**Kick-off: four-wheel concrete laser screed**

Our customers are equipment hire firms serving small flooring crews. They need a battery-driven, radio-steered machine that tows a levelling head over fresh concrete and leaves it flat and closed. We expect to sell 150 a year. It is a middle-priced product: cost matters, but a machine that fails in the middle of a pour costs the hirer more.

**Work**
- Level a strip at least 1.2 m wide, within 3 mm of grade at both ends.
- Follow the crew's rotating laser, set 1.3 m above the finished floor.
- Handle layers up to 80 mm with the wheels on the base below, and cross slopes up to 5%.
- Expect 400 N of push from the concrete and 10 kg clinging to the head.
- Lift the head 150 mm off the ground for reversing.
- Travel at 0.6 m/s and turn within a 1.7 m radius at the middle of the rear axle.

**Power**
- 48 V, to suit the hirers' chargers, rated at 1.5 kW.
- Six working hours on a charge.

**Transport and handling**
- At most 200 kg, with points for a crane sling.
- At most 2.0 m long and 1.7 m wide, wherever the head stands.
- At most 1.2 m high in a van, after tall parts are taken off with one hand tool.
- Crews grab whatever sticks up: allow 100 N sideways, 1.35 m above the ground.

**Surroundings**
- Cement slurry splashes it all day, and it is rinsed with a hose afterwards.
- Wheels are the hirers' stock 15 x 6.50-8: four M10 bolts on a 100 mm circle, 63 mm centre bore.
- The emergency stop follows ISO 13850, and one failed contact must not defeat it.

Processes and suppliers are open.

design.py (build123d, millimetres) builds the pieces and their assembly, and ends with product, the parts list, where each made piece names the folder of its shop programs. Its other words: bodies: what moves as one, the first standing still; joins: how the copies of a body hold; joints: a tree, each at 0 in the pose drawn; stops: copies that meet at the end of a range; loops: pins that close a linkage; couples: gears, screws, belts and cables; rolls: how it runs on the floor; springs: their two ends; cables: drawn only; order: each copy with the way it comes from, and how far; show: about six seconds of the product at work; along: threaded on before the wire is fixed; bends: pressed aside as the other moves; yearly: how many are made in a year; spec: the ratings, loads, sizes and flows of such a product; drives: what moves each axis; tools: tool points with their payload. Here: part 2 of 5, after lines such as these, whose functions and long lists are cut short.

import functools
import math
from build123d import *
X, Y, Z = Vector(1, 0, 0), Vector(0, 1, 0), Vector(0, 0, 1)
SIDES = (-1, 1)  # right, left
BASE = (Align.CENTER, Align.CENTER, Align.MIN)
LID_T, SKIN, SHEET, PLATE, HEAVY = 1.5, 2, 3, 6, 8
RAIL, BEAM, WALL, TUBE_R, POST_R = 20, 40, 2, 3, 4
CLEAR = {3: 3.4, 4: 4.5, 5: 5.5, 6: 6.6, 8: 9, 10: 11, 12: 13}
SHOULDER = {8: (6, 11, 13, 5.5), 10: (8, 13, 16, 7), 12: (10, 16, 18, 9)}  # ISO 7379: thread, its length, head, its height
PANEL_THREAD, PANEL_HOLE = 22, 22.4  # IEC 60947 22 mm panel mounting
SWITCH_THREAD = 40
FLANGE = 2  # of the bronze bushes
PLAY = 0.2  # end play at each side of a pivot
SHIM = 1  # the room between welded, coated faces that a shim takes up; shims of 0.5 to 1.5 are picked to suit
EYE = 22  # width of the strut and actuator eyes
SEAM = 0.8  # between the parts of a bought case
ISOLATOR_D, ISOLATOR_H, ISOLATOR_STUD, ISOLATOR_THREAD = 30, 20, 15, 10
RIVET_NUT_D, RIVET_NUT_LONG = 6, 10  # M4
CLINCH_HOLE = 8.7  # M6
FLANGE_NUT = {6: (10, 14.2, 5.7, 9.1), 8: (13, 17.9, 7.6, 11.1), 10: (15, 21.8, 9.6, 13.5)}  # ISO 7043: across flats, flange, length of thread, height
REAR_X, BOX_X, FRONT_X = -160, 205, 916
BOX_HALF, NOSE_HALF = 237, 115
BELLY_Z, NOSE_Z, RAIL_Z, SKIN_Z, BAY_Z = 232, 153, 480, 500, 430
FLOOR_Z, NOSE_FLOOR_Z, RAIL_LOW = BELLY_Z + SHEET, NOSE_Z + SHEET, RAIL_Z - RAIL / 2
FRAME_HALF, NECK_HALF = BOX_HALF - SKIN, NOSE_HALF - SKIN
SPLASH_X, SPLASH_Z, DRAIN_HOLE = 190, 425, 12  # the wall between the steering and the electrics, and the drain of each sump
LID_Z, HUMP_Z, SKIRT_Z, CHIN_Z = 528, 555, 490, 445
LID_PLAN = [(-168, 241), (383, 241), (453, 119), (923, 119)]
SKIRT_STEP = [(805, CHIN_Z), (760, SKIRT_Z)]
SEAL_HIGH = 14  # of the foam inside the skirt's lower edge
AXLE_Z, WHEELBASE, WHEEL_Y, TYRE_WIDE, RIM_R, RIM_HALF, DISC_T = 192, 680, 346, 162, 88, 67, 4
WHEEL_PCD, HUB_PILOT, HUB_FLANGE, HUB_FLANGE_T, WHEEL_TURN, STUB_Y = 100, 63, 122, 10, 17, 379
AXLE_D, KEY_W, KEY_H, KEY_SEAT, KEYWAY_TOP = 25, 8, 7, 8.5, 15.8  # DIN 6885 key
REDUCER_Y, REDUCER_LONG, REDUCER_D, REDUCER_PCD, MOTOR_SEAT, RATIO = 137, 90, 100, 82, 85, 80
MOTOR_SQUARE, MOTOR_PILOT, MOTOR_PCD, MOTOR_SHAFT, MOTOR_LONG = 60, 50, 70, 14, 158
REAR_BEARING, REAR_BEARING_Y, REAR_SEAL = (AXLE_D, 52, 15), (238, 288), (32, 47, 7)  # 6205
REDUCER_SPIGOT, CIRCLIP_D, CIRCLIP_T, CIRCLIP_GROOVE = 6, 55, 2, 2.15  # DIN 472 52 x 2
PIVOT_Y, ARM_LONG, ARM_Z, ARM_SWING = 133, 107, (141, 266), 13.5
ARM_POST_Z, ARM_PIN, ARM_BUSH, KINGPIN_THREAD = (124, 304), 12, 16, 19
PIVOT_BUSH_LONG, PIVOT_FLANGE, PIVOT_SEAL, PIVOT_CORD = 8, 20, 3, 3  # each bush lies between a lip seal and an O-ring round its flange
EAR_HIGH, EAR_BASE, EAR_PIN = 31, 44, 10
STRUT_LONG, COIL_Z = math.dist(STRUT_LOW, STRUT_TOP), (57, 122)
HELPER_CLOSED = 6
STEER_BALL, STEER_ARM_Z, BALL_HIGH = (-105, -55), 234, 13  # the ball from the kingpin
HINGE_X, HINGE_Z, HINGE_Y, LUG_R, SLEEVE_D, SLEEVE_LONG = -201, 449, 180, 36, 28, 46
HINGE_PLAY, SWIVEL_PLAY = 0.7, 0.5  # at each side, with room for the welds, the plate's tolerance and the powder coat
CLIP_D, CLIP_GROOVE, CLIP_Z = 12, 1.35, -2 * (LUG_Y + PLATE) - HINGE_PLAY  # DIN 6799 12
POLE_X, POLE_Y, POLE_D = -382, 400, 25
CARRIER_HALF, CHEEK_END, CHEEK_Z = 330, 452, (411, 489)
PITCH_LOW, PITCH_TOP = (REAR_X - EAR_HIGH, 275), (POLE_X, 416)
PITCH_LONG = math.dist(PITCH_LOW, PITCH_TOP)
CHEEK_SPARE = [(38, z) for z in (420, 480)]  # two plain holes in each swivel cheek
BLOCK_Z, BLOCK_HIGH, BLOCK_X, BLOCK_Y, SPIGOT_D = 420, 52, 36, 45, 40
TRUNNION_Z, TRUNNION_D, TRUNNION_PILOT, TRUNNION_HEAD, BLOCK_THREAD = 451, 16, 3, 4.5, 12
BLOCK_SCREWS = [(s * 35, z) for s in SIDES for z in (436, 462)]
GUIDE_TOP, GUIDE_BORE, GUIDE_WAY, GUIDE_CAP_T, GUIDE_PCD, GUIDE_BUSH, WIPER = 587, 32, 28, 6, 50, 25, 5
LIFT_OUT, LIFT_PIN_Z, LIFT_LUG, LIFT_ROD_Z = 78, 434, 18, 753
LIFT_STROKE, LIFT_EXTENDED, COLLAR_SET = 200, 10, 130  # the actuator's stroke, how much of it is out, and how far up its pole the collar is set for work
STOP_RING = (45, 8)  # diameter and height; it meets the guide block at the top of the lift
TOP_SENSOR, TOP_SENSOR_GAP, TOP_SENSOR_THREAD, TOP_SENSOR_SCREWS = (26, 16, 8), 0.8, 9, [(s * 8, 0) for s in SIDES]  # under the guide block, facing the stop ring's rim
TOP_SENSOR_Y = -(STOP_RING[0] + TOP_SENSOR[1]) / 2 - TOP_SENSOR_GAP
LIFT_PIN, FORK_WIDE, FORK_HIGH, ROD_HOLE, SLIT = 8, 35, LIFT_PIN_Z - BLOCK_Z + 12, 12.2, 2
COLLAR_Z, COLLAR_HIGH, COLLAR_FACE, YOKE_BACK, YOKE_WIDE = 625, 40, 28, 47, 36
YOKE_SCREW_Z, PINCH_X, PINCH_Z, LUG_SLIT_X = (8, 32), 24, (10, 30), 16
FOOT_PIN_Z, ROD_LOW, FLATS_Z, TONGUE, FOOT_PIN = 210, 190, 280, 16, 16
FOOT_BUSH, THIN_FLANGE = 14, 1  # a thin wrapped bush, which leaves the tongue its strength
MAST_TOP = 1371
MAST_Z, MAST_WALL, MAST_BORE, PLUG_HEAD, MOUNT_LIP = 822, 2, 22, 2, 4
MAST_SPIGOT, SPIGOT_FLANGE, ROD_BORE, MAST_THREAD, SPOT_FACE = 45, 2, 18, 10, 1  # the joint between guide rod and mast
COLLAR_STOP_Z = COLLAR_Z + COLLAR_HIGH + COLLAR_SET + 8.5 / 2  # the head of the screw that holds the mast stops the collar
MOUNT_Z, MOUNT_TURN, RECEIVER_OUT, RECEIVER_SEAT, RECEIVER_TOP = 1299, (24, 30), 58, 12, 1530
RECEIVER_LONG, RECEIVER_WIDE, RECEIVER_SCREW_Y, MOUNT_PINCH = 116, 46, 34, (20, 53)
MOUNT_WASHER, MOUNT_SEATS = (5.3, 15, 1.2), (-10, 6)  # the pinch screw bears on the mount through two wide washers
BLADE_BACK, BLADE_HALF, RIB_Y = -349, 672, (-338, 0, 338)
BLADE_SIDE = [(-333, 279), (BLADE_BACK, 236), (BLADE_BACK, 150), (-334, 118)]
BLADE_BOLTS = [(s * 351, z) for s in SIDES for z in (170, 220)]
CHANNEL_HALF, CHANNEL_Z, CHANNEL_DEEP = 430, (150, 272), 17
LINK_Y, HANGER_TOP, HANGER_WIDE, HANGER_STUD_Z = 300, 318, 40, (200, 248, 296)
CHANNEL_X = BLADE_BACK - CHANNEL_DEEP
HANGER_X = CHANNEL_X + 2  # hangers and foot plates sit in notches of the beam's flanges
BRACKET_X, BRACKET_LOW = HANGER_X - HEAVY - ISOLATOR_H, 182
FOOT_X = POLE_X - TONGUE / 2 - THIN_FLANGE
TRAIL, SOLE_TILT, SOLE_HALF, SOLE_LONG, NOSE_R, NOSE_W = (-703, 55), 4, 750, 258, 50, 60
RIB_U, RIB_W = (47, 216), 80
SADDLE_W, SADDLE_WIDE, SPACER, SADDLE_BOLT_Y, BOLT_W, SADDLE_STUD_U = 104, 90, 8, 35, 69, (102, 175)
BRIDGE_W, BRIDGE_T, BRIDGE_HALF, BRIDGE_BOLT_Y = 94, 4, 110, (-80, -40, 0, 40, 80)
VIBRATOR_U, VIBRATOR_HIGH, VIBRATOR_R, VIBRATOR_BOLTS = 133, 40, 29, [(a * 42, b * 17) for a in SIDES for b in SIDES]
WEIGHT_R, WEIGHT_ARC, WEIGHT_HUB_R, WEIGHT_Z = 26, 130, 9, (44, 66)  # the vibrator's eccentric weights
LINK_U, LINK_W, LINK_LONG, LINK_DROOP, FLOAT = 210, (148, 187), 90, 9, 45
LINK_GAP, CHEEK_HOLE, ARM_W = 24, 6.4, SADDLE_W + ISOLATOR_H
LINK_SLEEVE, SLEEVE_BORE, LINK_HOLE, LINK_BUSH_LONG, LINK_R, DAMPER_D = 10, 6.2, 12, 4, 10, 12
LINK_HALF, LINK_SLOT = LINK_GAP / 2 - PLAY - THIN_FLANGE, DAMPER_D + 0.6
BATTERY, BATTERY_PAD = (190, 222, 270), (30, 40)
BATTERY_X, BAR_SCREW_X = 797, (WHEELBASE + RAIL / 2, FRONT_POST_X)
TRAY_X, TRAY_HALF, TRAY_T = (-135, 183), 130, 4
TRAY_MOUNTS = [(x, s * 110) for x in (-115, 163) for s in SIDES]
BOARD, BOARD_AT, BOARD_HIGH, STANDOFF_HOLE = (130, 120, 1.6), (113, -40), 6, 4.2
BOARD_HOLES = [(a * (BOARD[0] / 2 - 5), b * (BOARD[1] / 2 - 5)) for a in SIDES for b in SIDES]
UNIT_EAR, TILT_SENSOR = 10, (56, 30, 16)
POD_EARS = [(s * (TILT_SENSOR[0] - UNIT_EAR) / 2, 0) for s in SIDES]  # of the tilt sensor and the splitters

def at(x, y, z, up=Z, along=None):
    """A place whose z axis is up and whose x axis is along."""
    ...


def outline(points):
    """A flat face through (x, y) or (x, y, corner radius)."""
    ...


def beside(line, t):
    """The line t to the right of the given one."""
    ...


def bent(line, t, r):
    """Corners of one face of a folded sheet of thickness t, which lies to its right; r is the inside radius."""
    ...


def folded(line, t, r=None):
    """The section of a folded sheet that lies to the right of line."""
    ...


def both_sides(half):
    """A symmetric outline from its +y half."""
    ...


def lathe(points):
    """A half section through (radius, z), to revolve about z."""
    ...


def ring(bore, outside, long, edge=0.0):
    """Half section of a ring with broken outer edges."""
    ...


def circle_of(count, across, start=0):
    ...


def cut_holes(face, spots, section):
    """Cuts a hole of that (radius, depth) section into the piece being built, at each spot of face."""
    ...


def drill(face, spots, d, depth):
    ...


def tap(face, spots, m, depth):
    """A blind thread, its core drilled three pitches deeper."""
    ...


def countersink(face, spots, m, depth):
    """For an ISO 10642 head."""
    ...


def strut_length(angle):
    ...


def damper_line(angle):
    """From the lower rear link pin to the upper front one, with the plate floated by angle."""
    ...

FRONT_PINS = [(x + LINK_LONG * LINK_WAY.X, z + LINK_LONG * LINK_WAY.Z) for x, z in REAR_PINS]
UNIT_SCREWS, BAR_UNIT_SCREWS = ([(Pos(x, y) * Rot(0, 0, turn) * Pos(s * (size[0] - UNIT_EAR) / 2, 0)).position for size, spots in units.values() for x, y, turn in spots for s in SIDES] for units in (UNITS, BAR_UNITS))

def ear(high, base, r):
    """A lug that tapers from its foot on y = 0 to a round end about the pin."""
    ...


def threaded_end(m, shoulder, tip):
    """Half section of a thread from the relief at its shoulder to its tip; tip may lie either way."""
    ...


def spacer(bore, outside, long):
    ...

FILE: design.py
def make_rod_lug():
    return ear(HINGE_Z - BEAM / 2 - PITCH_TOP[1], 32, 11)


def make_box_end():
    with BuildPart() as end:
        with BuildSketch():
            RectangleRounded(2 * (BLOCK_X + SHIM + PLATE) + 1, CHEEK_Z[1] - CHEEK_Z[0], 1)
        extrude(amount=PLATE)
    return end.part


def cheek(spots, d, spare=()):
    """Side of a guide box; x outward from the pole."""
    start, end = CARRIER_HALF + PLATE - POLE_Y, CHEEK_END - POLE_Y
    with BuildPart() as side:
        extrude(outline([(start, CHEEK_Z[0]), (end, CHEEK_Z[0], 2), (end, CHEEK_Z[1], 2), (start, CHEEK_Z[1])]), PLATE)
        drill(at(0, 0, PLATE), spots, d, PLATE)
        if spare:
            drill(at(0, 0, PLATE), spare, 6, PLATE)
    return side.part


def make_fixed_cheek():
    return cheek(BLOCK_SCREWS, CLEAR[6])


def make_swivel_cheek():
    return cheek([(0, TRUNNION_Z)], TRUNNION_D, CHEEK_SPARE)


def shim(half, low, high, screws):
    with BuildPart() as sheet:
        extrude(outline([(-half, low, 2), (half, low, 2), (half, high, 2), (-half, high, 2)]), SHIM)
        drill(at(0, 0, SHIM), screws, CLEAR[6], SHIM)
    return sheet.part


def make_block_shim():
    """The left guide block is located by the rear cheek, and shimmed to the front one"""
    return shim(BLOCK_Y - 2, BLOCK_Z, BLOCK_Z + BLOCK_HIGH, BLOCK_SCREWS)


def make_trunnion():
    r, long = TRUNNION_D / 2 - 0.025, TRUNNION_PILOT + PLATE + 2 * SWIVEL_PLAY
    with BuildPart() as trunnion:
        revolve(lathe([(0, -long), (r - 0.4, -long), (r, 0.4 - long), (r, 0), (12, 0), (12, TRUNNION_HEAD - 0.5), (11.5, TRUNNION_HEAD), (0, TRUNNION_HEAD)]), Axis.Z)
        countersink(at(0, 0, TRUNNION_HEAD), [(0, 0)], 8, long + TRUNNION_HEAD)
    return trunnion.part


# ---------------------------------------------------------------- Lifts and masts; z is the pole's axis, y outward

def make_guide_block():
    """One block for both sides: screwed fast on the left, on trunnions on the right."""
    gap, tip, pin = LIFT_LUG / 2 + PLAY, LIFT_OUT + 12, LIFT_PIN_Z - BLOCK_Z
    half = [(BLOCK_X, -BLOCK_Y, 2), (BLOCK_X, BLOCK_Y, 2), (FORK_WIDE / 2, BLOCK_Y, 7), (FORK_WIDE / 2, tip, 2), (gap, tip), (gap, BLOCK_Y + 8, 7)]
    with BuildPart() as block:
        extrude(outline(half + [(-p[0], *p[1:]) for p in half[::-1]]), BLOCK_HIGH)
        with Locations((0, BLOCK_Y, FORK_HIGH)):
            Box(2 * BLOCK_X, tip, BLOCK_HIGH, align=(Align.CENTER, Align.MIN, Align.MIN), mode=Mode.SUBTRACT)
        drill(at(0, 0, BLOCK_HIGH), [(0, 0)], SPIGOT_D, BLOCK_HIGH)
        drill(at(BLOCK_X, LIFT_OUT, pin, X), [(0, 0)], LIFT_PIN, 2 * BLOCK_X)
        tap(at(0, TOP_SENSOR_Y, 0, -Z), TOP_SENSOR_SCREWS, 3, TOP_SENSOR_THREAD)
        for s in SIDES:
            face = at(s * BLOCK_X, 0, -BLOCK_Z, s * X, s * Y)
            tap(face, BLOCK_SCREWS, 6, BLOCK_THREAD)
            drill(face, [(0, TRUNNION_Z)], TRUNNION_D, TRUNNION_PILOT)
            drill(face, [(0, TRUNNION_Z)], 8, BLOCK_X)
    return block.part


def make_guide_tube():
    """Bonded into its block with retaining compound, so that the lower bush keeps its bore."""
    top, spigot, bore, seat = GUIDE_TOP - BLOCK_Z, SPIGOT_D / 2 - 0.025, GUIDE_BORE / 2, GUIDE_BUSH + WIPER
    outside = [(spigot - 0.6, 0), (spigot, 1.5), (spigot, BLOCK_HIGH), (26, BLOCK_HIGH), (26, top - 32), (33, top - 32), (33, top - 0.5), (32.5, top)]
    inside = [(bore + 0.5, top), (bore, top - 0.5), (bore, top - seat), (GUIDE_WAY / 2, top - seat), (GUIDE_WAY / 2, seat), (bore, seat), (bore, 0.5), (bore + 0.5, 0)]
    with BuildPart() as tube:
        revolve(lathe(outside + inside), Axis.Z)
        tap(at(0, 0, top), circle_of(4, GUIDE_PCD, 20), 4, 9)
    return tube.part


def make_guide_cap():
    with BuildPart() as cap:
        revolve(ring(POLE_D + 2, 64, GUIDE_CAP_T, 0.5), Axis.Z)
        countersink(at(0, 0, GUIDE_CAP_T), circle_of(4, GUIDE_PCD, 20), 4, GUIDE_CAP_T)
    return cap.part


def make_guide_rod():
    """The lower half of a pole: a tongue for the blade, and an H7 socket for the mast; it ends above the collar's travel."""
    r, top, seat, core = POLE_D / 2, MAST_Z - SPIGOT_FLANGE - ROD_LOW, ROD_BORE / 2, ROD_BORE / 2 - 1
    deep, screw = MAST_SPIGOT + 2, at(0, -r, COLLAR_STOP_Z - ROD_LOW, -Y)
    with BuildPart() as rod:
        revolve(lathe([(0, 0), (r, 0), (r, top - 0.5), (r - 0.5, top), (0, top)]), Axis.Z)
        cut_holes(at(0, 0, top), [(0, 0)], [(seat + 0.4, 0), (seat, 0.4), (seat, deep), (core, deep), (core, deep + 2), (0, deep + 2 + core * math.tan(math.radians(20)))])
        cut_holes(screw, [(0, 0)], [(4.5, 0), (4.5, SPOT_FACE), (CLEAR[5] / 2, SPOT_FACE), (CLEAR[5] / 2, r)])
        with Locations(*[(s * (TONGUE + POLE_D) / 2, 0) for s in SIDES]):
            Box(POLE_D, POLE_D, FLATS_Z - ROD_LOW, align=BASE, mode=Mode.SUBTRACT)
        drill(at(POLE_D, 0, FOOT_PIN_Z - ROD_LOW, X), [(0, 0)], FOOT_BUSH, 2 * POLE_D)
    return rod.part


def make_mast():
    """Its foot is bored H7 for the spigot."""
    r, seat, deep, top = POLE_D / 2, MAST_BORE / 2, MAST_SPIGOT + 2, MAST_TOP - PLUG_HEAD - MOUNT_LIP - MAST_Z
    with BuildPart() as mast:
        revolve(lathe([(seat + 0.4, 0), (r, 0), (r, top), (r - MAST_WALL, top), (r - MAST_WALL, deep), (seat, deep), (seat, 0.4)]), Axis.Z)
    return mast.part


def make_mast_spigot():
    """Bonded into the mast; its lower end is a close slip fit in the guide rod"""
    r, low, high, foot = POLE_D / 2 - 0.1, ROD_BORE / 2 - 0.015, MAST_BORE / 2 - 0.02, -SPIGOT_FLANGE - MAST_SPIGOT
    with BuildPart() as spigot:
        revolve(lathe([(0, foot), (low - 1, foot), (low, foot + 1), (low, -SPIGOT_FLANGE), (r, -SPIGOT_FLANGE), (r, 0), (high, 0), (high, MAST_SPIGOT - 1), (high - 1, MAST_SPIGOT), (0, MAST_SPIGOT)]), Axis.Z)
        tap(at(0, -low, COLLAR_STOP_Z - MAST_Z, -Y), [(0, 0)], 5, MAST_THREAD)
    return spigot.part


def make_collar():
    """Slit collar, by which the lift holds the pole; its lug is split in two, and an M6 screw in each half gives it about 6 kN of grip."""
    front, back = 36, -20
    with BuildPart() as collar:
        extrude(outline([(-19, back, 8), (front, back, 4), (front, COLLAR_FACE, 4), (-19, COLLAR_FACE, 1)]), COLLAR_HIGH)
        drill(at(0, 0, COLLAR_HIGH), [(0, 0)], POLE_D, COLLAR_HIGH)
        with Locations((front, 0, COLLAR_HIGH / 2)):
            Box(2 * front, SLIT, COLLAR_HIGH, mode=Mode.SUBTRACT)
            Box(2 * (front - LUG_SLIT_X), 4 * COLLAR_FACE, SLIT, mode=Mode.SUBTRACT)
        inboard, outboard = at(0, back, 0, -Y), at(0, COLLAR_FACE, 0, Y, -X)
        cut_holes(inboard, [(PINCH_X, z) for z in PINCH_Z], [(5.5, 0), (5.5, 6.5), (CLEAR[6] / 2, 6.5), (CLEAR[6] / 2, -back)])
        drill(outboard, [(-PINCH_X, z) for z in PINCH_Z], 6, COLLAR_FACE)
        drill(outboard, [(0, z) for z in YOKE_SCREW_Z], 6, COLLAR_FACE)
    return collar.part


def make_yoke():
    """From the collar up to the lift actuator's rod; x outward, y up."""
    leg, top = YOKE_BACK - 9, LIFT_ROD_Z - COLLAR_Z
    corners = [(COLLAR_FACE, 0), (YOKE_BACK, 0, 2), (YOKE_BACK, top, 6.5), (LIFT_OUT + 15, top), (LIFT_OUT + 15, top + HEAVY, 2), (leg, top + HEAVY, 5), (leg, COLLAR_HIGH + 14, 10), (COLLAR_FACE, COLLAR_HIGH)]
    with BuildPart() as yoke:
        extrude(outline(corners), YOKE_WIDE / 2, both=True)
        drill(at(YOKE_BACK, 0, 0, X), [(z, 0) for z in YOKE_SCREW_Z], CLEAR[6], YOKE_BACK)
        drill(at(LIFT_OUT, top + HEAVY, 0, Y), [(0, 0)], ROD_HOLE, HEAVY)
    return yoke.part


def make_receiver_mount():
    """A lip in its bore stands on the mast's end and sets the receiver's height; the clamp only keeps it from turning."""
    high, cradle, back = MAST_TOP - MOUNT_Z, 38, -17
    bore, lip = POLE_D / 2 + 0.1, POLE_D / 2 - MAST_WALL + 0.1
    (y, z), (head, nut_seat), (_, washer, t) = MOUNT_PINCH, MOUNT_SEATS, MOUNT_WASHER
    with BuildPart() as mount:
        with BuildSketch():
            with Locations((RECEIVER_OUT, 0)):
                SlotOverall(RECEIVER_LONG + 24, RECEIVER_WIDE + 16, rotation=90)
        extrude(amount=cradle)
        extrude(Pos(0, 0, high - cradle) * outline([(back, -30, 6), (36, -30), (36, 30), (back, 30, 3)]), cradle)
        extrude(Plane.XZ * outline([(16, high - cradle), (27, high - cradle), (27, 12)]), 24, both=True)
        with BuildSketch(Plane.XY.offset(RECEIVER_SEAT)):
            with Locations((RECEIVER_OUT, 0)):
                SlotOverall(RECEIVER_LONG + 0.8, RECEIVER_WIDE + 0.8, rotation=90)
        extrude(amount=high, mode=Mode.SUBTRACT)
        cut_holes(at(0, 0, high), [(0, 0)], [(bore, 0), (bore, PLUG_HEAD), (lip, PLUG_HEAD), (lip, PLUG_HEAD + MOUNT_LIP), (bore, PLUG_HEAD + MOUNT_LIP), (bore, cradle)])
        with Locations((0, 20, high - cradle)):
            Box(1.5, 20, cradle, align=BASE, mode=Mode.SUBTRACT)
        cut_holes(at(back, 0, 0, -X, -Y), [(-y, z)], [(washer / 2 + 0.2, 0), (washer / 2 + 0.2, head - back), (CLEAR[5] / 2, head - back), (CLEAR[5] / 2, 34)])
        for long, wide, across in ((t + 0.3, washer + 0.4, washer + 0.4), (t + 6.6, 10, 8.3)):  # slots for the pinch nut and its washer
            with Locations((nut_seat, y - wide / 2, z)):
                Box(long, 20, across, align=(Align.MIN, Align.MIN, Align.CENTER), mode=Mode.SUBTRACT)
        cut_holes(at(RECEIVER_OUT, 0, 0, -Z), [(0, s * RECEIVER_SCREW_Y) for s in SIDES], [(5, 0), (5, 5), (CLEAR[5] / 2, 5), (CLEAR[5] / 2, RECEIVER_SEAT)])
        with BuildSketch():
            with Locations((RECEIVER_OUT, 0)):
                SlotOverall(50, 36, rotation=90)  # room for fingers at the plug
        extrude(amount=RECEIVER_SEAT, mode=Mode.SUBTRACT)
    return mount.part


# ---------------------------------------------------------------- Blade and its beam

def make_blade():
    with BuildPart() as blade:
        extrude(Plane.XZ * folded(BLADE_SIDE[::-1], SHEET), BLADE_HALF, both=True)
        drill(at(BLADE_BACK + SHEET, 0, 0, X), BLADE_BOLTS, CLEAR[8], SHEET)
    return blade.part


def flat(corners, t=SHEET):
    with BuildPart() as sheet:
        extrude(outline(corners), t)
    return sheet.part


def make_blade_rib():
    low, knee, shoulder, high = beside(BLADE_SIDE[::-1], SHEET)
    return flat([low, (*knee, 4), (*shoulder, 4), high])


def make_blade_end():
    high, shoulder, knee, low = BLADE_SIDE
    return flat([low, knee, shoulder, high, (-315, high[1], 2), (-315, low[1], 2)])


def make_blade_beam():
    low, high = CHANNEL_Z
    with BuildPart() as beam:
        extrude(Plane.XZ * folded([(CHANNEL_X, high), (BLADE_BACK, high), (BLADE_BACK, low), (CHANNEL_X, low)], SHEET), CHANNEL_HALF, both=True)
        with Locations(*[(HANGER_X - HEAVY / 2, s * y, 0) for s in SIDES for y in (LINK_Y, POLE_Y)]):
            Box(HEAVY, HANGER_WIDE + 0.6, HANGER_TOP, align=BASE, mode=Mode.SUBTRACT)
        drill(at(BLADE_BACK, 0, 0, X), BLADE_BOLTS, CLEAR[8], SHEET)
        drill(at(BLADE_BACK, 0, FOOT_PIN_Z, X), [(s * POLE_Y, 0) for s in SIDES], FOOT_PIN + 0.3, SHEET)
    return beam.part


def make_beam_end():
    low, high = CHANNEL_Z
    return flat([(CHANNEL_X, low), (BLADE_BACK, low, 3), (BLADE_BACK, high, 3), (CHANNEL_X, high)])


def make_foot_plate():
    """Spans the beam's flanges; the pole's tongue bears on it through the thrust washer."""
    (low, high), half = CHANNEL_Z, HANGER_WIDE / 2
    with BuildPart() as plate:
        extrude(outline([(-half, low, 2), (half, low, 2), (half, high, 2), (-half, high, 2)]), HEAVY)
        drill(at(0, FOOT_PIN_Z, HEAVY), [(0, 0)], FOOT_PIN + 0.3, HEAVY)
    return plate.part


def make_foot_pin():
    """z runs back from the foot plate. The journal ends short, so that the lock nut can take up the end play"""
    start, end, r, journal = HANGER_X - HEAVY - BLADE_BACK + 0.5, HANGER_X - HEAVY - FOOT_X - 0.5, FOOT_PIN / 2, ARM_PIN / 2 - 0.02
    with BuildPart() as pin:
        revolve(lathe([(0, start), (r - 0.5, start), (r, start + 0.5), (r, 0), (journal, 0), (journal, end - 0.4), (journal - 0.4, end), *threaded_end(10, end, end + 16)]), Axis.Z)
    return pin.part


def make_thrust_washer():
    return spacer(ARM_PIN + 0.2, HANGER_WIDE, HANGER_X - HEAVY - POLE_X - TONGUE / 2 - 0.05)


def make_hanger():
    half = HANGER_WIDE / 2
    with BuildPart() as hanger:
        extrude(outline([(-half, CHANNEL_Z[0], 2), (half, CHANNEL_Z[0], 2), (half, HANGER_TOP, 6), (-half, HANGER_TOP, 6)]), HEAVY)
        drill(at(0, 0, HEAVY), [(0, z) for z in HANGER_STUD_Z], 8, HEAVY)
    return hanger.part


# ---------------------------------------------------------------- Links and vibrating plate

def link_cheek(corners, pins):
    with BuildPart() as side:
        extrude(outline(corners), SHEET)
        drill(at(0, 0, SHEET), pins, CHEEK_HOLE, SHEET)
    return side.part


def bracket_strip(start, end, screws):
    with BuildPart() as strip:
        extrude(outline(both_sides([(start, LINK_GAP / 2), (end, LINK_GAP / 2)])), SHEET)
        drill(at(0, 0, SHEET), [(x, 0) for x in screws], CLEAR[8], SHEET)
    return strip.part


def make_bracket_cheek():
    rear = BRACKET_X - 36
    return link_cheek([(BRACKET_X, BRACKET_LOW), (BRACKET_X, HANGER_TOP), (rear, HANGER_TOP, 18), (rear, BRACKET_LOW, 12)], FRONT_PINS)


def make_bracket_back():
    return bracket_strip(BRACKET_LOW, HANGER_TOP, HANGER_STUD_Z)


def make_arm_cheek():
    tail, front = SADDLE_STUD_U[0] - 16, LINK_U + 12
    return link_cheek([(tail, ARM_W), (front, ARM_W, 3), (front, LINK_W[1] + 18, 12), (tail, ARM_W + 17, 6)], [(LINK_U, w) for w in LINK_W])


def make_arm_foot():
    return bracket_strip(SADDLE_STUD_U[0] - 16, SADDLE_STUD_U[1] + 16, SADDLE_STUD_U)


def make_link():
    """A channel with a bush in each wall at both ends; z is the pins' way, and its back faces +y."""
    r, back = LINK_R, LINK_R + SHEET
    with BuildPart() as link:
        extrude(outline([(-r, -r, r), (LINK_LONG + r, -r, r), (LINK_LONG + r, back, r), (-r, back, r)]), LINK_HALF, both=True)
        with Locations((LINK_LONG / 2, 0)):
            Box(2 * LINK_LONG, 2 * r, LINK_SLOT, mode=Mode.SUBTRACT)
        drill(at(0, 0, LINK_HALF), [(0, 0), (LINK_LONG, 0)], LINK_HOLE, 2 * LINK_HALF)
    return link.part


def make_link_sleeve():
    """The journal of a link, which its bolt clamps between the cheeks"""
    return spacer(SLEEVE_BORE, LINK_SLEEVE - 0.02, LINK_GAP)


def make_sole():
    with BuildPart() as sole:
        extrude(Plane.XZ * folded([(SOLE_LONG, NOSE_W), (SOLE_LONG, 0), (0, 0)], SHEET, NOSE_R - SHEET), SOLE_HALF - SHEET, both=True)
    return sole.part


def plate_rib(low, spare=()):
    half = SOLE_HALF - SHEET
    with BuildPart() as rib:
        extrude(outline([(-half, low), (half, low), (half, RIB_W, 2), (-half, RIB_W, 2)]), SKIN)
        drill(at(0, BOLT_W, SKIN), [(s * LINK_Y + b * SADDLE_BOLT_Y, 0) for s in SIDES for b in SIDES], CLEAR[6], SKIN)
        drill(at(0, BOLT_W, SKIN), [(y, 0) for y in BRIDGE_BOLT_Y], CLINCH_HOLE, SKIN)
        if spare:
            drill(at(0, 0, SKIN), spare, 9, SKIN)
    return rib.part


def make_rear_rib():
    return plate_rib(SHEET, [(-674, BOLT_W), (-674, BOLT_W - 24)])


def make_front_rib():
    on_curve = RIB_U[1] + SKIN - (SOLE_LONG - NOSE_R)
    return plate_rib(NOSE_R - math.sqrt((NOSE_R - SHEET) ** 2 - on_curve ** 2))


def make_plate_end():
    return flat([(RIB_U[0], 0), (SOLE_LONG, 0, NOSE_R), (SOLE_LONG, NOSE_W), (RIB_U[0], NOSE_W)])


def make_cross_web():
    """Takes the vibrator's fore-and-aft force from the ribs' tops down into the sole, so that the ribs don't bend; its clipped corners let water by"""
    rear, front, clip = RIB_U[0] + SKIN, RIB_U[1], 12
    return flat([(rear, RIB_W), (rear, SHEET + clip), (rear + clip, SHEET), (front - clip, SHEET), (front, SHEET + clip), (front, RIB_W)])


def bridge(t, gaps, top, half, bolt_y, spots, d):
    """A channel laid over both ribs, with a gap outside the rear and the front one."""
    rear, front, low = RIB_U[0] - gaps[0] - t, RIB_U[1] + SKIN + gaps[1] + t, BOLT_W - 9
    with BuildPart() as channel:
        extrude(Plane.XZ * folded([(rear, low), (rear, top), (front, top), (front, low)], t), half, both=True)
        drill(at(front, 0, BOLT_W, X), [(y, 0) for y in bolt_y], CLEAR[6], front - rear)
        drill(at(0, 0, top), spots, d, t)
    return channel.part


def make_saddle():
    return bridge(SHEET, (SPACER, SPACER), SADDLE_W, SADDLE_WIDE / 2, [s * SADDLE_BOLT_Y for s in SIDES], [(u, 0) for u in SADDLE_STUD_U], CLEAR[8])


def make_vibrator_bridge():
    return bridge(BRIDGE_T, (0, SHIM), BRIDGE_W, BRIDGE_HALF, BRIDGE_BOLT_Y, [(VIBRATOR_U + u, y) for u, y in VIBRATOR_BOLTS], CLEAR[6])


def make_bridge_shim():
    return shim(BRIDGE_HALF, BOLT_W - 9, RIB_W, [(y, BOLT_W) for y in BRIDGE_BOLT_Y])


def make_saddle_spacer():
    return spacer(CLEAR[6], 16, SPACER)


# ---------------------------------------------------------------- Electrics

def make_battery_bar():
    """Holds the pack down, and carries its fuses beside the plus pole."""
    with BuildPart() as bar:
        extrude(outline(both_sides([(BAR_SCREW_X[0] - 9, 24, 4), (BAR_SCREW_X[1] + 9, 24, 4)])), SHEET)
        drill(at(0, 0, SHEET), [(x, 0) for x in BAR_SCREW_X], CLEAR[4], SHEET)
        drill(at(0, 0, SHEET), [(p.X, p.Y) for p in BAR_UNIT_SCREWS], 4, SHEET)
    return bar.part


def make_electrics_tray():
    with BuildPart() as tray:
        extrude(outline(both_sides([(x, TRAY_HALF, 10) for x in TRAY_X])), TRAY_T)
        drill(at(0, 0, TRAY_T), TRAY_MOUNTS, CLEAR[8], TRAY_T)
        drill(at(0, 0, TRAY_T), [(p.X, p.Y) for p in UNIT_SCREWS], 4, TRAY_T)
        drill(at(*BOARD_AT, TRAY_T), BOARD_HOLES, STANDOFF_HOLE, TRAY_T)
    return tray.part


def make_control_board():
    with BuildPart() as board:
        with BuildSketch():
            Rectangle(*BOARD[:2])
        extrude(amount=BOARD[2])
        drill(at(0, 0, BOARD[2]), BOARD_HOLES, 3.2, BOARD[2])
    return board.part


# ---------------------------------------------------------------- Bought: fasteners, bearings and seals

def hexagon(across):
    return outline(circle_of(6, across / math.cos(math.radians(30))))


def screw(head, top, key, m, long, start=0):
    """A socket screw from the half section of its head."""
    with BuildPart() as part:
        revolve(lathe([(0, -long), (m / 2 - 0.5, -long), (m / 2, 0.5 - long), (m / 2, start), *head, (0, top)]), Axis.Z)
        extrude(Pos(0, 0, top) * hexagon(key), -0.5 * key, mode=Mode.SUBTRACT)
    return part.part


@functools.cache
def make_cap_screw(m, long):
    r, key = {3: (2.75, 2.5), 4: (3.5, 3), 5: (4.25, 4), 6: (5, 5), 8: (6.5, 6), 10: (8, 8)}[m]
    return screw([(r, 0), (r, 0.9 * m), (r - 0.1 * m, m)], m, key, m, long)


@functools.cache
def make_button_screw(m, long):
    r, key = {4: (3.8, 2.5), 5: (4.75, 3), 6: (5.25, 4), 8: (7, 5)}[m]
    return screw([(r, 0), (r, 0.1 * m), (0.8 * r, 0.38 * m), (0.45 * r + 0.05 * m, 0.55 * m)], 0.55 * m, key, m, long)


@functools.cache
def make_countersunk_screw(m, long):
    return screw([(1.12 * m, 0)], 0, {4: 2.5, 8: 5}[m], m, long, -0.62 * m)


@functools.cache
def make_shoulder_screw(d, long):
    m, thread, head, high = SHOULDER[d]
    r = d / 2 - 0.02
    return screw([(r - 0.3, -long), (r, 0.3 - long), (r, 0), (head / 2, 0), (head / 2, high - 0.6), (head / 2 - 0.6, high)], high, d / 2, m, long + thread, -long)


def make_set_screw():
    return screw([], 0, 3, 6, 6)


def nut(m, across, high, collar=0):
    with BuildPart() as part:
        extrude(hexagon(across), high)
        if collar:
            revolve(lathe([(0, high), (0.47 * across, high), (0.4 * across, collar), (0, collar)]), Axis.Z)
        Hole(m / 2, 2 * across)
    return part.part


@functools.cache
def make_lock_nut(m):
    return nut(m, *{5: (8, 4.7, 6.2), 6: (10, 5.2, 7), 8: (13, 6.8, 9.2), 10: (16, 8.4, 11.4), 12: (18, 10.8, 14.4), 16: (24, 14.8, 19.6)}[m])


@functools.cache
def make_flange_nut(m):
    """Full-height lock nut, whose thread reaches three turns past a shoulder screw's undercut."""
    across, flange, thread_long, high = FLANGE_NUT[m]
    with BuildPart() as part:
        add(nut(m, across, thread_long, high))
        revolve(lathe([(m / 2, 0), (flange / 2, 0), (flange / 2, 0.16 * m), (m / 2, 0.4 * m)]), Axis.Z)
    return part.part


def make_clinch_nut():
    with BuildPart() as part:
        revolve(lathe([(3, -0.9), (CLINCH_HOLE / 2, -0.9), (CLINCH_HOLE / 2, 0), (5.5, 0), (5.5, 4), (3, 4)]), Axis.Z)
    return part.part


@functools.cache
def make_plain_nut(m):
    return nut(m, *{8: (13, 4), PANEL_THREAD: (27, 4), SWITCH_THREAD: (46, 5)}[m])


@functools.cache
def make_ring(bore, outside, long, edge=0.0):
    """Washers, standoffs, plain bushes and bearing rings."""
    with BuildPart() as part:
        revolve(ring(bore, outside, long, edge), Axis.Z)
    return part.part


def make_inner_ring(bore, outside, wide):
    return make_ring(bore, round(bore + 0.32 * (outside - bore), 1), wide)


def make_outer_ring(bore, outside, wide):
    return make_ring(round(bore + 0.34 * (outside - bore), 1), outside, wide, 0.3)


def make_seal(bore, outside, wide):
    r, rim = bore / 2, outside / 2
    with BuildPart() as seal:
        revolve(lathe([(rim, 0), (rim, wide), (r + 1, wide), (r, 2.5), (r, 1.5), (r + 2, 1), (r + 2.5, wide - 2), (rim - 1.5, wide - 2), (rim - 1.5, 0)]), Axis.Z)
    return seal.part

def make_flanged_bush(d, outside, long, flange, t=FLANGE):
    bore, r = d / 2 + 0.01, outside / 2
    with BuildPart() as bush:
        revolve(lathe([(bore, 0), (flange / 2, 0), (flange / 2, t), (r, t), (r, t + long - 0.5), (r - 0.4, t + long), (bore, t + long)]), Axis.Z)
    return bush.part


def make_pivot_o_ring():
    """Drawn round; its gap squeezes it by a fifth."""
    with BuildPart() as cord:
        Torus((PIVOT_FLANGE + PIVOT_CORD) / 2, PIVOT_CORD / 2)
    return cord.part


def make_circlip():
    with BuildPart() as clip:
        with BuildSketch():
            Circle(CIRCLIP_D / 2)
            Circle(CIRCLIP_D / 2 - 4.7, mode=Mode.SUBTRACT)
            with Locations((CIRCLIP_D / 2, 0)):
                Rectangle(20, 14, mode=Mode.SUBTRACT)
            with Locations(*[(22.2, s * 10) for s in SIDES]):
                Circle(1, mode=Mode.SUBTRACT)
        extrude(amount=CIRCLIP_T)
    return clip.part


def make_stop_ring():
    """Slit clamp collar, drawn with its screw as one piece"""
    d, high = STOP_RING
    with BuildPart() as collar:
        revolve(ring(POLE_D, d, high, 0.5), Axis.Z)
        with Locations((0, d / 2)):
            Box(1.6, d, high, align=BASE, mode=Mode.SUBTRACT)
        with Locations(at(6, (POLE_D + d) / 4, high / 2, X)):
            Cylinder(3.6, d, align=BASE, mode=Mode.SUBTRACT)
            add(make_cap_screw(4, 12))
    return collar.part


def make_e_clip():
    with BuildPart() as clip:
        with BuildSketch():
            Circle(11.5)
            Circle(CLIP_D / 2, mode=Mode.SUBTRACT)
            with Locations((8, 0)):
                Rectangle(16, 10.4, mode=Mode.SUBTRACT)
        extrude(amount=1.3)
    return clip.part


def make_key(long):
    with BuildPart() as key:
        with BuildSketch(Plane.YZ.offset(KEY_SEAT)):
            SlotOverall(long, KEY_W, rotation=90)
        extrude(amount=KEY_H)
    return key.part


def make_eye_bolt():
    with BuildPart() as eye:
        revolve(lathe([(0, -17), (4.4, -17), (5, -16.4), (5, 0), (12.5, 0), (12.5, 4), (6.5, 9), (5.5, 13), (0, 13)]), Axis.Z)
        with Locations(Location((0, 0, 30), (90, 0, 0))):
            Torus(18, 4.5)
    return eye.part


def make_rivet_nut():
    """Its flush head is at z = 0; the bulge that it gets behind the wall is left out"""
    with BuildPart() as sleeve:
        revolve(Pos(0, 0, -RIVET_NUT_LONG) * ring(4, RIVET_NUT_D, RIVET_NUT_LONG), Axis.Z)
    return sleeve.part


def make_isolator():
    """Rubber-metal buffer: a stud below, a tapped hole above."""
    with BuildPart() as isolator:
        revolve(ring(0, ISOLATOR_D, ISOLATOR_H, 0.8), Axis.Z)
        extrude(Face(Wire.make_circle(4)), -ISOLATOR_STUD)
        drill(at(0, 0, ISOLATOR_H), [(0, 0)], 8, ISOLATOR_THREAD)
    return isolator.part


# ---------------------------------------------------------------- Bought: wheels and drives

def make_tyre():
    """z = 0 is the wheel's middle."""
    half, r, bead = TYRE_WIDE / 2, AXLE_Z, RIM_R + 9
    outside = [(RIM_R, RIM_HALF), (bead, RIM_HALF), (bead + 2, RIM_HALF + 7), (128, half + 1, 80), (r, half - 9, 54)]
    inside = [(RIM_R, RIM_HALF - 10), (128, half - 9, 60), (r - 12, half - 19, 42)]
    with BuildPart() as tyre:
        revolve(lathe(both_sides(outside) + both_sides(inside)[::-1]), Axis.Z)
    return tyre.part


def make_rim():
    well = [(72, 2), (83, 34), (RIM_R, 38), (RIM_R, RIM_HALF), (RIM_R + 9, RIM_HALF), (RIM_R + 9, RIM_HALF + 3, 1), (RIM_R - 3, RIM_HALF + 3, 4), (RIM_R - 3, 40, 3), (80, 36, 3)]
    with BuildPart() as rim:
        revolve(lathe([(HUB_PILOT / 2, -DISC_T), (69.5, -DISC_T), *[(p[0], -p[1], *p[2:]) for p in well[::-1]], *well, (69, 0), (HUB_PILOT / 2, 0)]), Axis.Z)
        drill(at(0, 0, 0), circle_of(4, WHEEL_PCD), CLEAR[10], DISC_T)
    return rim.part


MOTOR_FACE = at(MOTOR_SEAT, 0, REDUCER_Y + REDUCER_LONG / 2, X)  # on the reducer


def make_reducer():
    face, r = REDUCER_Y + REDUCER_LONG, REDUCER_D / 2
    spigot = REAR_BEARING[1] / 2 - 0.03
    with BuildPart() as case:
        revolve(lathe([(0, REDUCER_Y), (r - 4, REDUCER_Y), (r, REDUCER_Y + 4), (r, face), (spigot, face), (spigot, face + REDUCER_SPIGOT), (23, face + REDUCER_SPIGOT), (23, face + 1), (0, face + 1)]), Axis.Z)
        with BuildSketch(Plane(MOTOR_FACE)):
            RectangleRounded(MOTOR_SQUARE + 4, MOTOR_SQUARE + 4, 6)
        extrude(amount=-MOTOR_SEAT + 20)
        Hole(17.55, face + 10)
        revolve(Pos(0, 0, REDUCER_Y + 22.5) * ring(0, 86, 12), Axis.Z, mode=Mode.SUBTRACT)
        cut_holes(MOTOR_FACE, [(0, 0)], [(MOTOR_PILOT / 2, 0), (MOTOR_PILOT / 2, 4), (11.05, 4), (11.05, MOTOR_SEAT - 24.9)])
        drill(MOTOR_FACE, circle_of(4, MOTOR_PCD, 45), 5, 12)
        drill(at(0, 0, face), circle_of(4, REDUCER_PCD, 45), 8, 16)
    return case.part


def make_reducer_output():
    """Hollow shaft and crown wheel."""
    with BuildPart() as output:
        revolve(Pos(0, 0, REDUCER_Y) * ring(0, 35, REDUCER_LONG + 1), Axis.Z)
        revolve(Pos(0, 0, REDUCER_Y + 22.6) * ring(0, 84, 11), Axis.Z)
        Hole(AXLE_D / 2 + 0.015, WHEEL_Y)
        with Locations((KEYWAY_TOP / 2, 0, 0)):
            Box(KEYWAY_TOP, KEY_W, WHEEL_Y, align=BASE, mode=Mode.SUBTRACT)
    return output.part


def make_reducer_input():
    """Pinion shaft, keyed to the motor; z = 0 is the motor's face."""
    with BuildPart() as pinion:
        revolve(Pos(0, 0, 25 - MOTOR_SEAT) * ring(0, 22, MOTOR_SEAT - 29.1, 1), Axis.Z)
        drill(at(0, 0, 0), [(0, 0)], MOTOR_SHAFT, 31)
        with Locations((4.65, 0, -31)):
            Box(9.3, 5, 31, align=BASE, mode=Mode.SUBTRACT)
    return pinion.part


def make_motor():
    """Flange, stator, brake and encoder cover, with keyed sockets on one side."""
    half = MOTOR_SQUARE / 2
    with BuildPart() as motor:
        with BuildSketch():
            RectangleRounded(MOTOR_SQUARE, MOTOR_SQUARE, 3)
        extrude(amount=8)
        for low, high, r in ((8, 92, half), (92, 132, half - 1), (132, MOTOR_LONG, half - 3)):
            extrude(Pos(0, 0, low) * outline(both_sides([(r, r - 18), (r - 18, r), (18 - r, r), (-r, r - 18)])), high - low)
        extrude(Face(Wire.make_circle(MOTOR_PILOT / 2 - 0.02)), -3)
        with Locations((0, -half - 3, 80), (0, -half - 1, 144)):
            Box(20, 14, 18)
        cut_holes(at(0, 0, -3, -Z), [(0, 0)], [(7.05, 0), (7.05, 20), (16.3, 20), (16.3, 88), (5.05, 88), (5.05, 106), (21.3, 106), (21.3, 112.2), (5.05, 112.2), (5.05, 150)])
        drill(at(0, 0, 8), circle_of(4, MOTOR_PCD, 45), CLEAR[5], 8)
    return motor.part


def make_motor_rotor():
    """Keyed shaft, magnets and brake disc."""
    r = MOTOR_SHAFT / 2
    with BuildPart() as rotor:
        revolve(lathe([(0, -30), (r - 0.5, -30), (r, -29.5), (r, 17.1), (16, 17.1), (16, 84.9), (5, 84.9), (5, 103.1), (21, 103.1), (21, 109.1), (5, 109.1), (5, 146), (0, 146)]), Axis.Z)
        with Locations((r - 0.5, 0, -27)):
            Box(5, 5, 20, align=BASE)
    return rotor.part


def eye(r, wide, d, z=0):
    """A pin eye about y, added to the piece being built."""
    with Locations(Location((0, 0, z), (90, 0, 0))):
        Cylinder(r, wide)
        Hole(d / 2, wide)


def screw_heads(face, spots, d):
    """Pan heads on a bought case, added to the piece being built."""
    head = Solid.revolve(lathe([(0, 0), (d / 2, 0), (d / 2, 0.3 * d, 0.2 * d), (0.18 * d, 0.3 * d), (0, 0.1 * d)]), 360, Axis.Z)
    add([face * Pos(*spot) * head for spot in spots])


def seamed(section, heights):
    """A case of that section from the first height to the last, with a seam at each between, added to the piece being built."""
    for low, high in zip(heights, heights[1:]):
        extrude(Pos(0, 0, low) * section, high - low - (SEAM if high < heights[-1] else 0))
    extrude(Pos(0, 0, heights[0]) * Face(section.outer_wire().offset_2d(-SEAM)), heights[-1] - heights[0], Z)


def make_push_actuator():
    """Worm-driven ball screw actuator; z runs from its rear pin."""
    with BuildPart() as case:
        seamed(outline(both_sides([(-29, 24, 6), (29, 24, 6)])), (17, 21, 120))
        seamed(outline(both_sides([(-22, 19, 7), (22, 19, 7)])), (120, 203, 209))
        with Locations(*[(a * 8, b * 19, 120) for a in SIDES for b in SIDES]):
            Box(3, 3, 89, align=BASE, mode=Mode.SUBTRACT)
        extrude(Plane.XZ * outline([(10, 100), (29, 92), (38, 108, 6), (29, 120), (10, 120)]), 12, both=True)
        for s in SIDES:
            screw_heads(at(0, s * 24, 0, s * Y), [(19, -s * 113), (10, -s * 105)], 7)
        with Locations(at(35, -28, 47, Y)):
            Cylinder(26, 120, align=BASE)
        Box(20, EYE, 18, align=BASE)
        eye(10, EYE, EAR_PIN + 0.04)
        cut_holes(at(0, 0, 209), [(0, 0)], [(10.05, 0), (10.05, 24), (13.2, 24), (13.2, 104)])
    return case.part


def make_push_rod():
    """z = 0 is its pin; 60 mm of stroke."""
    nut_z = 185 - 47 - PITCH_LONG
    with BuildPart() as rod:
        revolve(lathe([(0, nut_z - 20), (13, nut_z - 20), (13, nut_z), (10, nut_z), (10, -12), (8, -4), (0, -4)]), Axis.Z)
        eye(10, EYE, EAR_PIN + 0.04)
    return rod.part


def make_lift_actuator():
    """Spur-geared ball screw actuator with its motor beside the tube; z runs from its rear pin."""
    motor, top = 44, LIFT_ROD_Z - LIFT_PIN_Z - LIFT_EXTENDED - 1
    with BuildPart() as case:
        seamed(outline(both_sides([(-23, 23, 12), (motor + 23, 23, 22)])), (16, 39, 46))
        seamed(outline(both_sides([(-23, 19, 9), (19, 19, 9)])), (46, 55, top - 8, top))
        with Locations(*[(-8, s * 19, 55) for s in SIDES]):
            Cylinder(1.5, top, align=BASE, mode=Mode.SUBTRACT)
        with Locations((motor, 0, 46)):
            Cylinder(22, 95, align=BASE)
            Cylinder(6, 97, align=BASE)
        screw_heads(at(motor, 0, 141), circle_of(2, 28, 60), 5)
        for s in SIDES:
            screw_heads(at(0, s * 19, 50, s * Y), [(-10, 0), (6, 0)], 5)
        Box(20, LIFT_LUG, 17, align=BASE)
        eye(10, LIFT_LUG, LIFT_PIN + 0.04)
        cut_holes(at(0, 0, top), [(0, 0)], [(10.05, 0), (10.05, 40), (13.2, 40), (13.2, 60 + LIFT_STROKE)])
    return case.part


def make_lift_rod():
    """z = 0 is its shoulder."""
    nut_z = -41 - LIFT_STROKE
    with BuildPart() as rod:
        revolve(lathe([(0, nut_z - 20), (13, nut_z - 20), (13, nut_z), (10, nut_z), (10, 0), (6, 0), (6, 32), (5, 33), (0, 33)]), Axis.Z)
    return rod.part


def make_strut_body():
    """z runs from the lower eye; the piston ends the wheel's travel both ways."""
    stroke = strut_length(-ARM_SWING) - strut_length(ARM_SWING)
    with BuildPart() as body:
        revolve(lathe([(0, 6), (8, 6), (8, 14), (13, 18), (13, COIL_Z[0] - 4), (23, COIL_Z[0] - 4), (23, COIL_Z[0]), (16, COIL_Z[0]), (16, COIL_Z[0] + 6), (13, COIL_Z[0] + 8), (13, 90), (0, 90)]), Axis.Z)
        eye(11, EYE, EAR_PIN + 0.04)
        cut_holes(at(0, 0, 90), [(0, 0)], [(5.05, 0), (5.05, 12), (10.05, 12), (10.05, 22 + stroke)])
    return body.part


def make_strut_rod():
    piston = 78 - (strut_length(-ARM_SWING) - STRUT_LONG)
    with BuildPart() as rod:
        revolve(lathe([(0, piston - 10), (10, piston - 10), (10, piston), (5, piston), (5, COIL_Z[1] - 5), (16, COIL_Z[1] - 5), (16, COIL_Z[1]), (23, COIL_Z[1]), (23, COIL_Z[1] + 4), (9, COIL_Z[1] + 9), (8, STRUT_LONG - 6), (0, STRUT_LONG - 6)]), Axis.Z)
        eye(11, EYE, EAR_PIN + 0.04, STRUT_LONG)
    return rod.part


def make_strut_spring():
    """30 N/mm, ends ground, 62 long when free: 90 N as it stands, 200 N with the plate set down, 580 N at the bump stop."""
    wire, long, turns = 5.5, COIL_Z[1] - COIL_Z[0] - HELPER_CLOSED, 6
    with BuildPart() as spring:
        with BuildLine():
            coil = Helix(long / turns, long, 19.5)
        with BuildSketch(Plane(coil @ 0, z_dir=coil % 0)):
            Circle(wire / 2)
        sweep(is_frenet=True)
        Box(60, 60, long, align=BASE, mode=Mode.INTERSECT)
    return spring.part


def make_helper_spring():
    """Flat wire, 2.7 N/mm, 24 long when free. It lies closed under the machine's weight, and keeps the main spring seated as the wheel drops; its turns are drawn as rings"""
    turns = 4
    with BuildPart() as spring:
        for k in range(turns):
            revolve(Pos(0, 0, k * HELPER_CLOSED / turns) * ring(34, 44, HELPER_CLOSED / turns, 0.4), Axis.Z)
    return spring.part


def make_damper_body():
    """z runs from the lower rear link pin; at full length it holds the plate up."""
    stroke = damper_line(0).length - damper_line(FLOAT).length
    with BuildPart() as body:
        revolve(Pos(0, 0, 5) * ring(0, DAMPER_D - 0.2, 53, 1), Axis.Z)
        eye(8, DAMPER_D, LINK_SLEEVE + 0.04)
        cut_holes(at(0, 0, 58), [(0, 0)], [(2.55, 0), (2.55, 10), (4.55, 10), (4.55, 16 + stroke)])
    return body.part


def make_damper_rod():
    long = damper_line(0).length
    with BuildPart() as rod:
        revolve(lathe([(0, 42), (4.5, 42), (4.5, 48), (2.5, 48), (2.5, long - 6), (0, long - 6)]), Axis.Z)
        eye(8, DAMPER_D, LINK_SLEEVE + 0.04, long)
    return rod.part


def make_ball_stud():
    """DIN 71802 M8; z = 0 is the ball's centre."""
    with BuildPart() as stud:
        Sphere(6.5)
        revolve(lathe([(0, -BALL_HIGH - 19), (3.4, -BALL_HIGH - 19), (4, -BALL_HIGH - 18.4), (4, -BALL_HIGH), (3, -BALL_HIGH), (3, -4), (0, -4)]), Axis.Z)
        extrude(Pos(0, 0, -BALL_HIGH) * hexagon(11), 3)
    return stud.part


def make_ball_socket():
    with BuildPart() as socket:
        Sphere(10)
        with Locations(at(5, 0, 0, X)):
            Cylinder(6.5, 25, align=BASE)
        Sphere(6.54, mode=Mode.SUBTRACT)
        revolve(lathe([(0, 0), (0, -11), (13, -11)]), Axis.Z, mode=Mode.SUBTRACT)
        drill(at(30, 0, 0, X), [(0, 0)], 8, 16)
    return socket.part


def make_vibrator():
    """Finned motor body on its foot; z is the shaft, x points down to the foot."""
    with BuildPart() as body:
        with BuildSketch():
            Circle(VIBRATOR_R)
            with PolarLocations(VIBRATOR_R, 13, 60, 260):
                Rectangle(6, 5)
        extrude(amount=42, both=True)
        extrude(outline(both_sides([(15, 20), (VIBRATOR_HIGH - 8, 28, 4), (VIBRATOR_HIGH - 8, 54, 2), (VIBRATOR_HIGH, 54)])), 28, both=True)
        Hole(6.05, 50)
        Cylinder(15.3, 60, mode=Mode.SUBTRACT)
        drill(at(VIBRATOR_HIGH, 0, 0, X), VIBRATOR_BOLTS, CLEAR[6], 9)
    return body.part


def make_vibrator_rotor():
    wide = WEIGHT_Z[1] - WEIGHT_Z[0]
    with BuildPart() as rotor:
        Cylinder(6, 2 * WEIGHT_Z[1])
        Cylinder(15, 59.8)
        with Locations(*[(0, 0, s * sum(WEIGHT_Z) / 2) for s in SIDES]):  # the two weights: 2 x 160 g, 11 mm off centre, give 0.5 kN at 3,600 rpm
            Cylinder(WEIGHT_HUB_R, wide)
            Cylinder(WEIGHT_R, wide, WEIGHT_ARC, rotation=(0, 0, -WEIGHT_ARC / 2), align=(Align.NONE, Align.NONE, Align.CENTER))
    return rotor.part


def make_vibrator_cap():
    with BuildPart() as cap:
        revolve(lathe([(27.5, 42), (29, 42), (29, 72, 5), (0, 72), (0, 70.5), (27.5, 70.5, 3.5)]), Axis.Z)
    return cap.part


# ---------------------------------------------------------------- Bought: electrics

def make_receiver():
    with BuildPart() as receiver:
        with BuildSketch():
            SlotOverall(RECEIVER_LONG, RECEIVER_WIDE, rotation=90)
        extrude(amount=RECEIVER_TOP - MOUNT_Z - RECEIVER_SEAT)
        fillet(receiver.edges().group_by(Axis.Z)[-1], 2)
        extrude(Face(Wire.make_circle(6)), -RECEIVER_SEAT)  # keyed M12 socket
        drill(at(0, 0, 0, -Z), [(0, s * RECEIVER_SCREW_Y) for s in SIDES], 5, 12)
    return receiver.part


def panel_part(head, barrel):
    """A 22 mm panel fitting from the half section of its head; z = 0 is the panel's face."""
    r = PANEL_THREAD / 2
    with BuildPart() as part:
        revolve(lathe([(0, -barrel), (r - 2, -barrel), (r - 2, -12), (r, -12), (r, 0), *head]), Axis.Z)
    return part.part


def make_stop_button():
    return panel_part([(14.5, 0), (14.5, 7), (10, 7), (10, 11), (20, 11), (20, 20, 3), (0, 21)], 32)


def make_key_switch():
    with BuildPart() as switch:
        add(panel_part([(14.5, 0), (14.5, 11), (12, 15), (0, 15)], 32))
        with Locations(Location((0, 0, 15), (0, 0, 45))):
            Box(9, 2, 8, mode=Mode.SUBTRACT)
    return switch.part


def make_dome_antenna():
    return panel_part([(30, 0), (30, 33, 29), (0, 33)], 16)


def make_radio_antenna():
    return panel_part([(18.5, 0), (18.5, 19, 3), (0, 21)], 16)


def make_head_socket():
    """Bulkhead socket and its keyed, screw-locked plug, drawn as one piece"""
    return panel_part([(16, 0), (16, 4), (12, 4), (12, 7), (15, 7), (15, 18), (10, 20), (8, 28), (0, 28)], 20)


def make_charge_socket():
    with BuildPart() as socket:
        add(panel_part([(14, 0), (14, 2), (0, 2)], 34))
        with BuildSketch():
            RectangleRounded(80, 70, 8)
        extrude(amount=3)
        with BuildSketch():
            SlotOverall(68, 60)
        extrude(amount=6)
        fillet(socket.edges().group_by(Axis.Z)[-1], 1.5)
    return socket.part


def make_main_switch():
    r = SWITCH_THREAD / 2
    with BuildPart() as switch:
        revolve(lathe([(0, -38), (r - 1, -38), (r - 1, -12), (r, -12), (r, 0), (24, 0), (24, 5), (20, 7), (20, 20, 3), (0, 20)]), Axis.Z)
        with Locations((0, 0, 19)):
            Box(8, 36, 9, align=BASE)
        with Locations(*[(s * 12, 0, -50) for s in SIDES]):
            Cylinder(4, 12, align=BASE)
    return switch.part


def make_mast_plug():
    """Its ribs are drawn as the tube bends them"""
    r = POLE_D / 2 - MAST_WALL
    with BuildPart() as plug:
        revolve(lathe([(0, 0), (r - 2, 0), (r - 2, -15), (r - 0.6, -15), (r, -14), (r, 0), (POLE_D / 2, 0), (POLE_D / 2, PLUG_HEAD, 1), (0, PLUG_HEAD)]), Axis.Z)
    return plug.part


def make_drain_valve():
    """A rubber duckbill that lets water out and none in; z = 0 is the sheet's underside"""
    r = DRAIN_HOLE / 2
    with BuildPart() as valve:
        revolve(lathe([(r - 2, SHEET + 1), (r + 1, SHEET + 1), (r + 1, SHEET), (r, SHEET), (r, 0), (r + 2, 0), (r + 2, -1.5), (r - 1, -1.5), (1.2, -8), (0.2, -8), (r - 2, -1.5)]), Axis.Z)
    return valve.part


def make_lid_seal():
    """Foam strips between the lid's skirt and the body, drawn as one piece and as the body squeezes them"""
    outside = bent(beside(LID_PLAN, LID_T)[::-1], LID_T, LID_T)[::-1]
    shoulder, throat = beside(LID_PLAN, LID_PLAN[0][1] - BOX_HALF)[1:3]
    edge = [(LID_PLAN[0][0] + LID_T, SKIRT_Z), *SKIRT_STEP[::-1], (LID_PLAN[-1][0] - LID_T, CHIN_Z)]
    with BuildPart() as seal:
        extrude(outline(both_sides(outside)), HUMP_Z + 1)
        extrude(Plane.XZ * outline(edge + [(x, z + SEAL_HIGH) for x, z in edge[::-1]]), LID_PLAN[0][1] + 1, both=True, mode=Mode.INTERSECT)
        extrude(outline(both_sides([(REAR_X, BOX_HALF), (*shoulder, 3), throat, (FRONT_X, NOSE_HALF)])), HUMP_Z + 1, mode=Mode.SUBTRACT)
    return seal.part


def make_edge_trim():
    """Guards the cables on the splash wall; z = 0 is the wall's top"""
    with BuildPart() as trim:
        extrude(Plane.XZ * outline([(0, 0), (0, -8), (-2, -8), (-2, 3, 2.5), (SKIN + 2, 3, 2.5), (SKIN + 2, -8), (SKIN, -8), (SKIN, 0)]), FRAME_HALF - RAIL - 1, both=True)
    return trim.part


def make_top_sensor():
    """Senses the stop ring 4 mm before it meets the guide block"""
    with BuildPart() as sensor:
        with BuildSketch():
            RectangleRounded(*TOP_SENSOR[:2], 1)
        extrude(amount=TOP_SENSOR[2])
        drill(at(0, 0, TOP_SENSOR[2]), TOP_SENSOR_SCREWS, CLEAR[3], TOP_SENSOR[2])
    return sensor.part


def make_splitter():
    """Moulded on a trunk cable, where it divides into its branches"""
    long, wide, high = TILT_SENSOR
    with BuildPart() as splitter:
        Box(long, wide, SHEET, align=BASE)
        Box(long - 2 * UNIT_EAR, wide, high, align=BASE)
        fillet(splitter.edges().group_by(Axis.Z)[-1], 1.5)
        drill(at(0, 0, SHEET), POD_EARS, CLEAR[4], SHEET)
    return splitter.part


def make_battery_pad():
    """6 mm of foam, drawn as the bar squeezes it by a third."""
    with BuildPart() as pad:
        Box(*BATTERY_PAD, BAY_Z - NOSE_FLOOR_Z - BATTERY[2], align=BASE)
    return pad.part
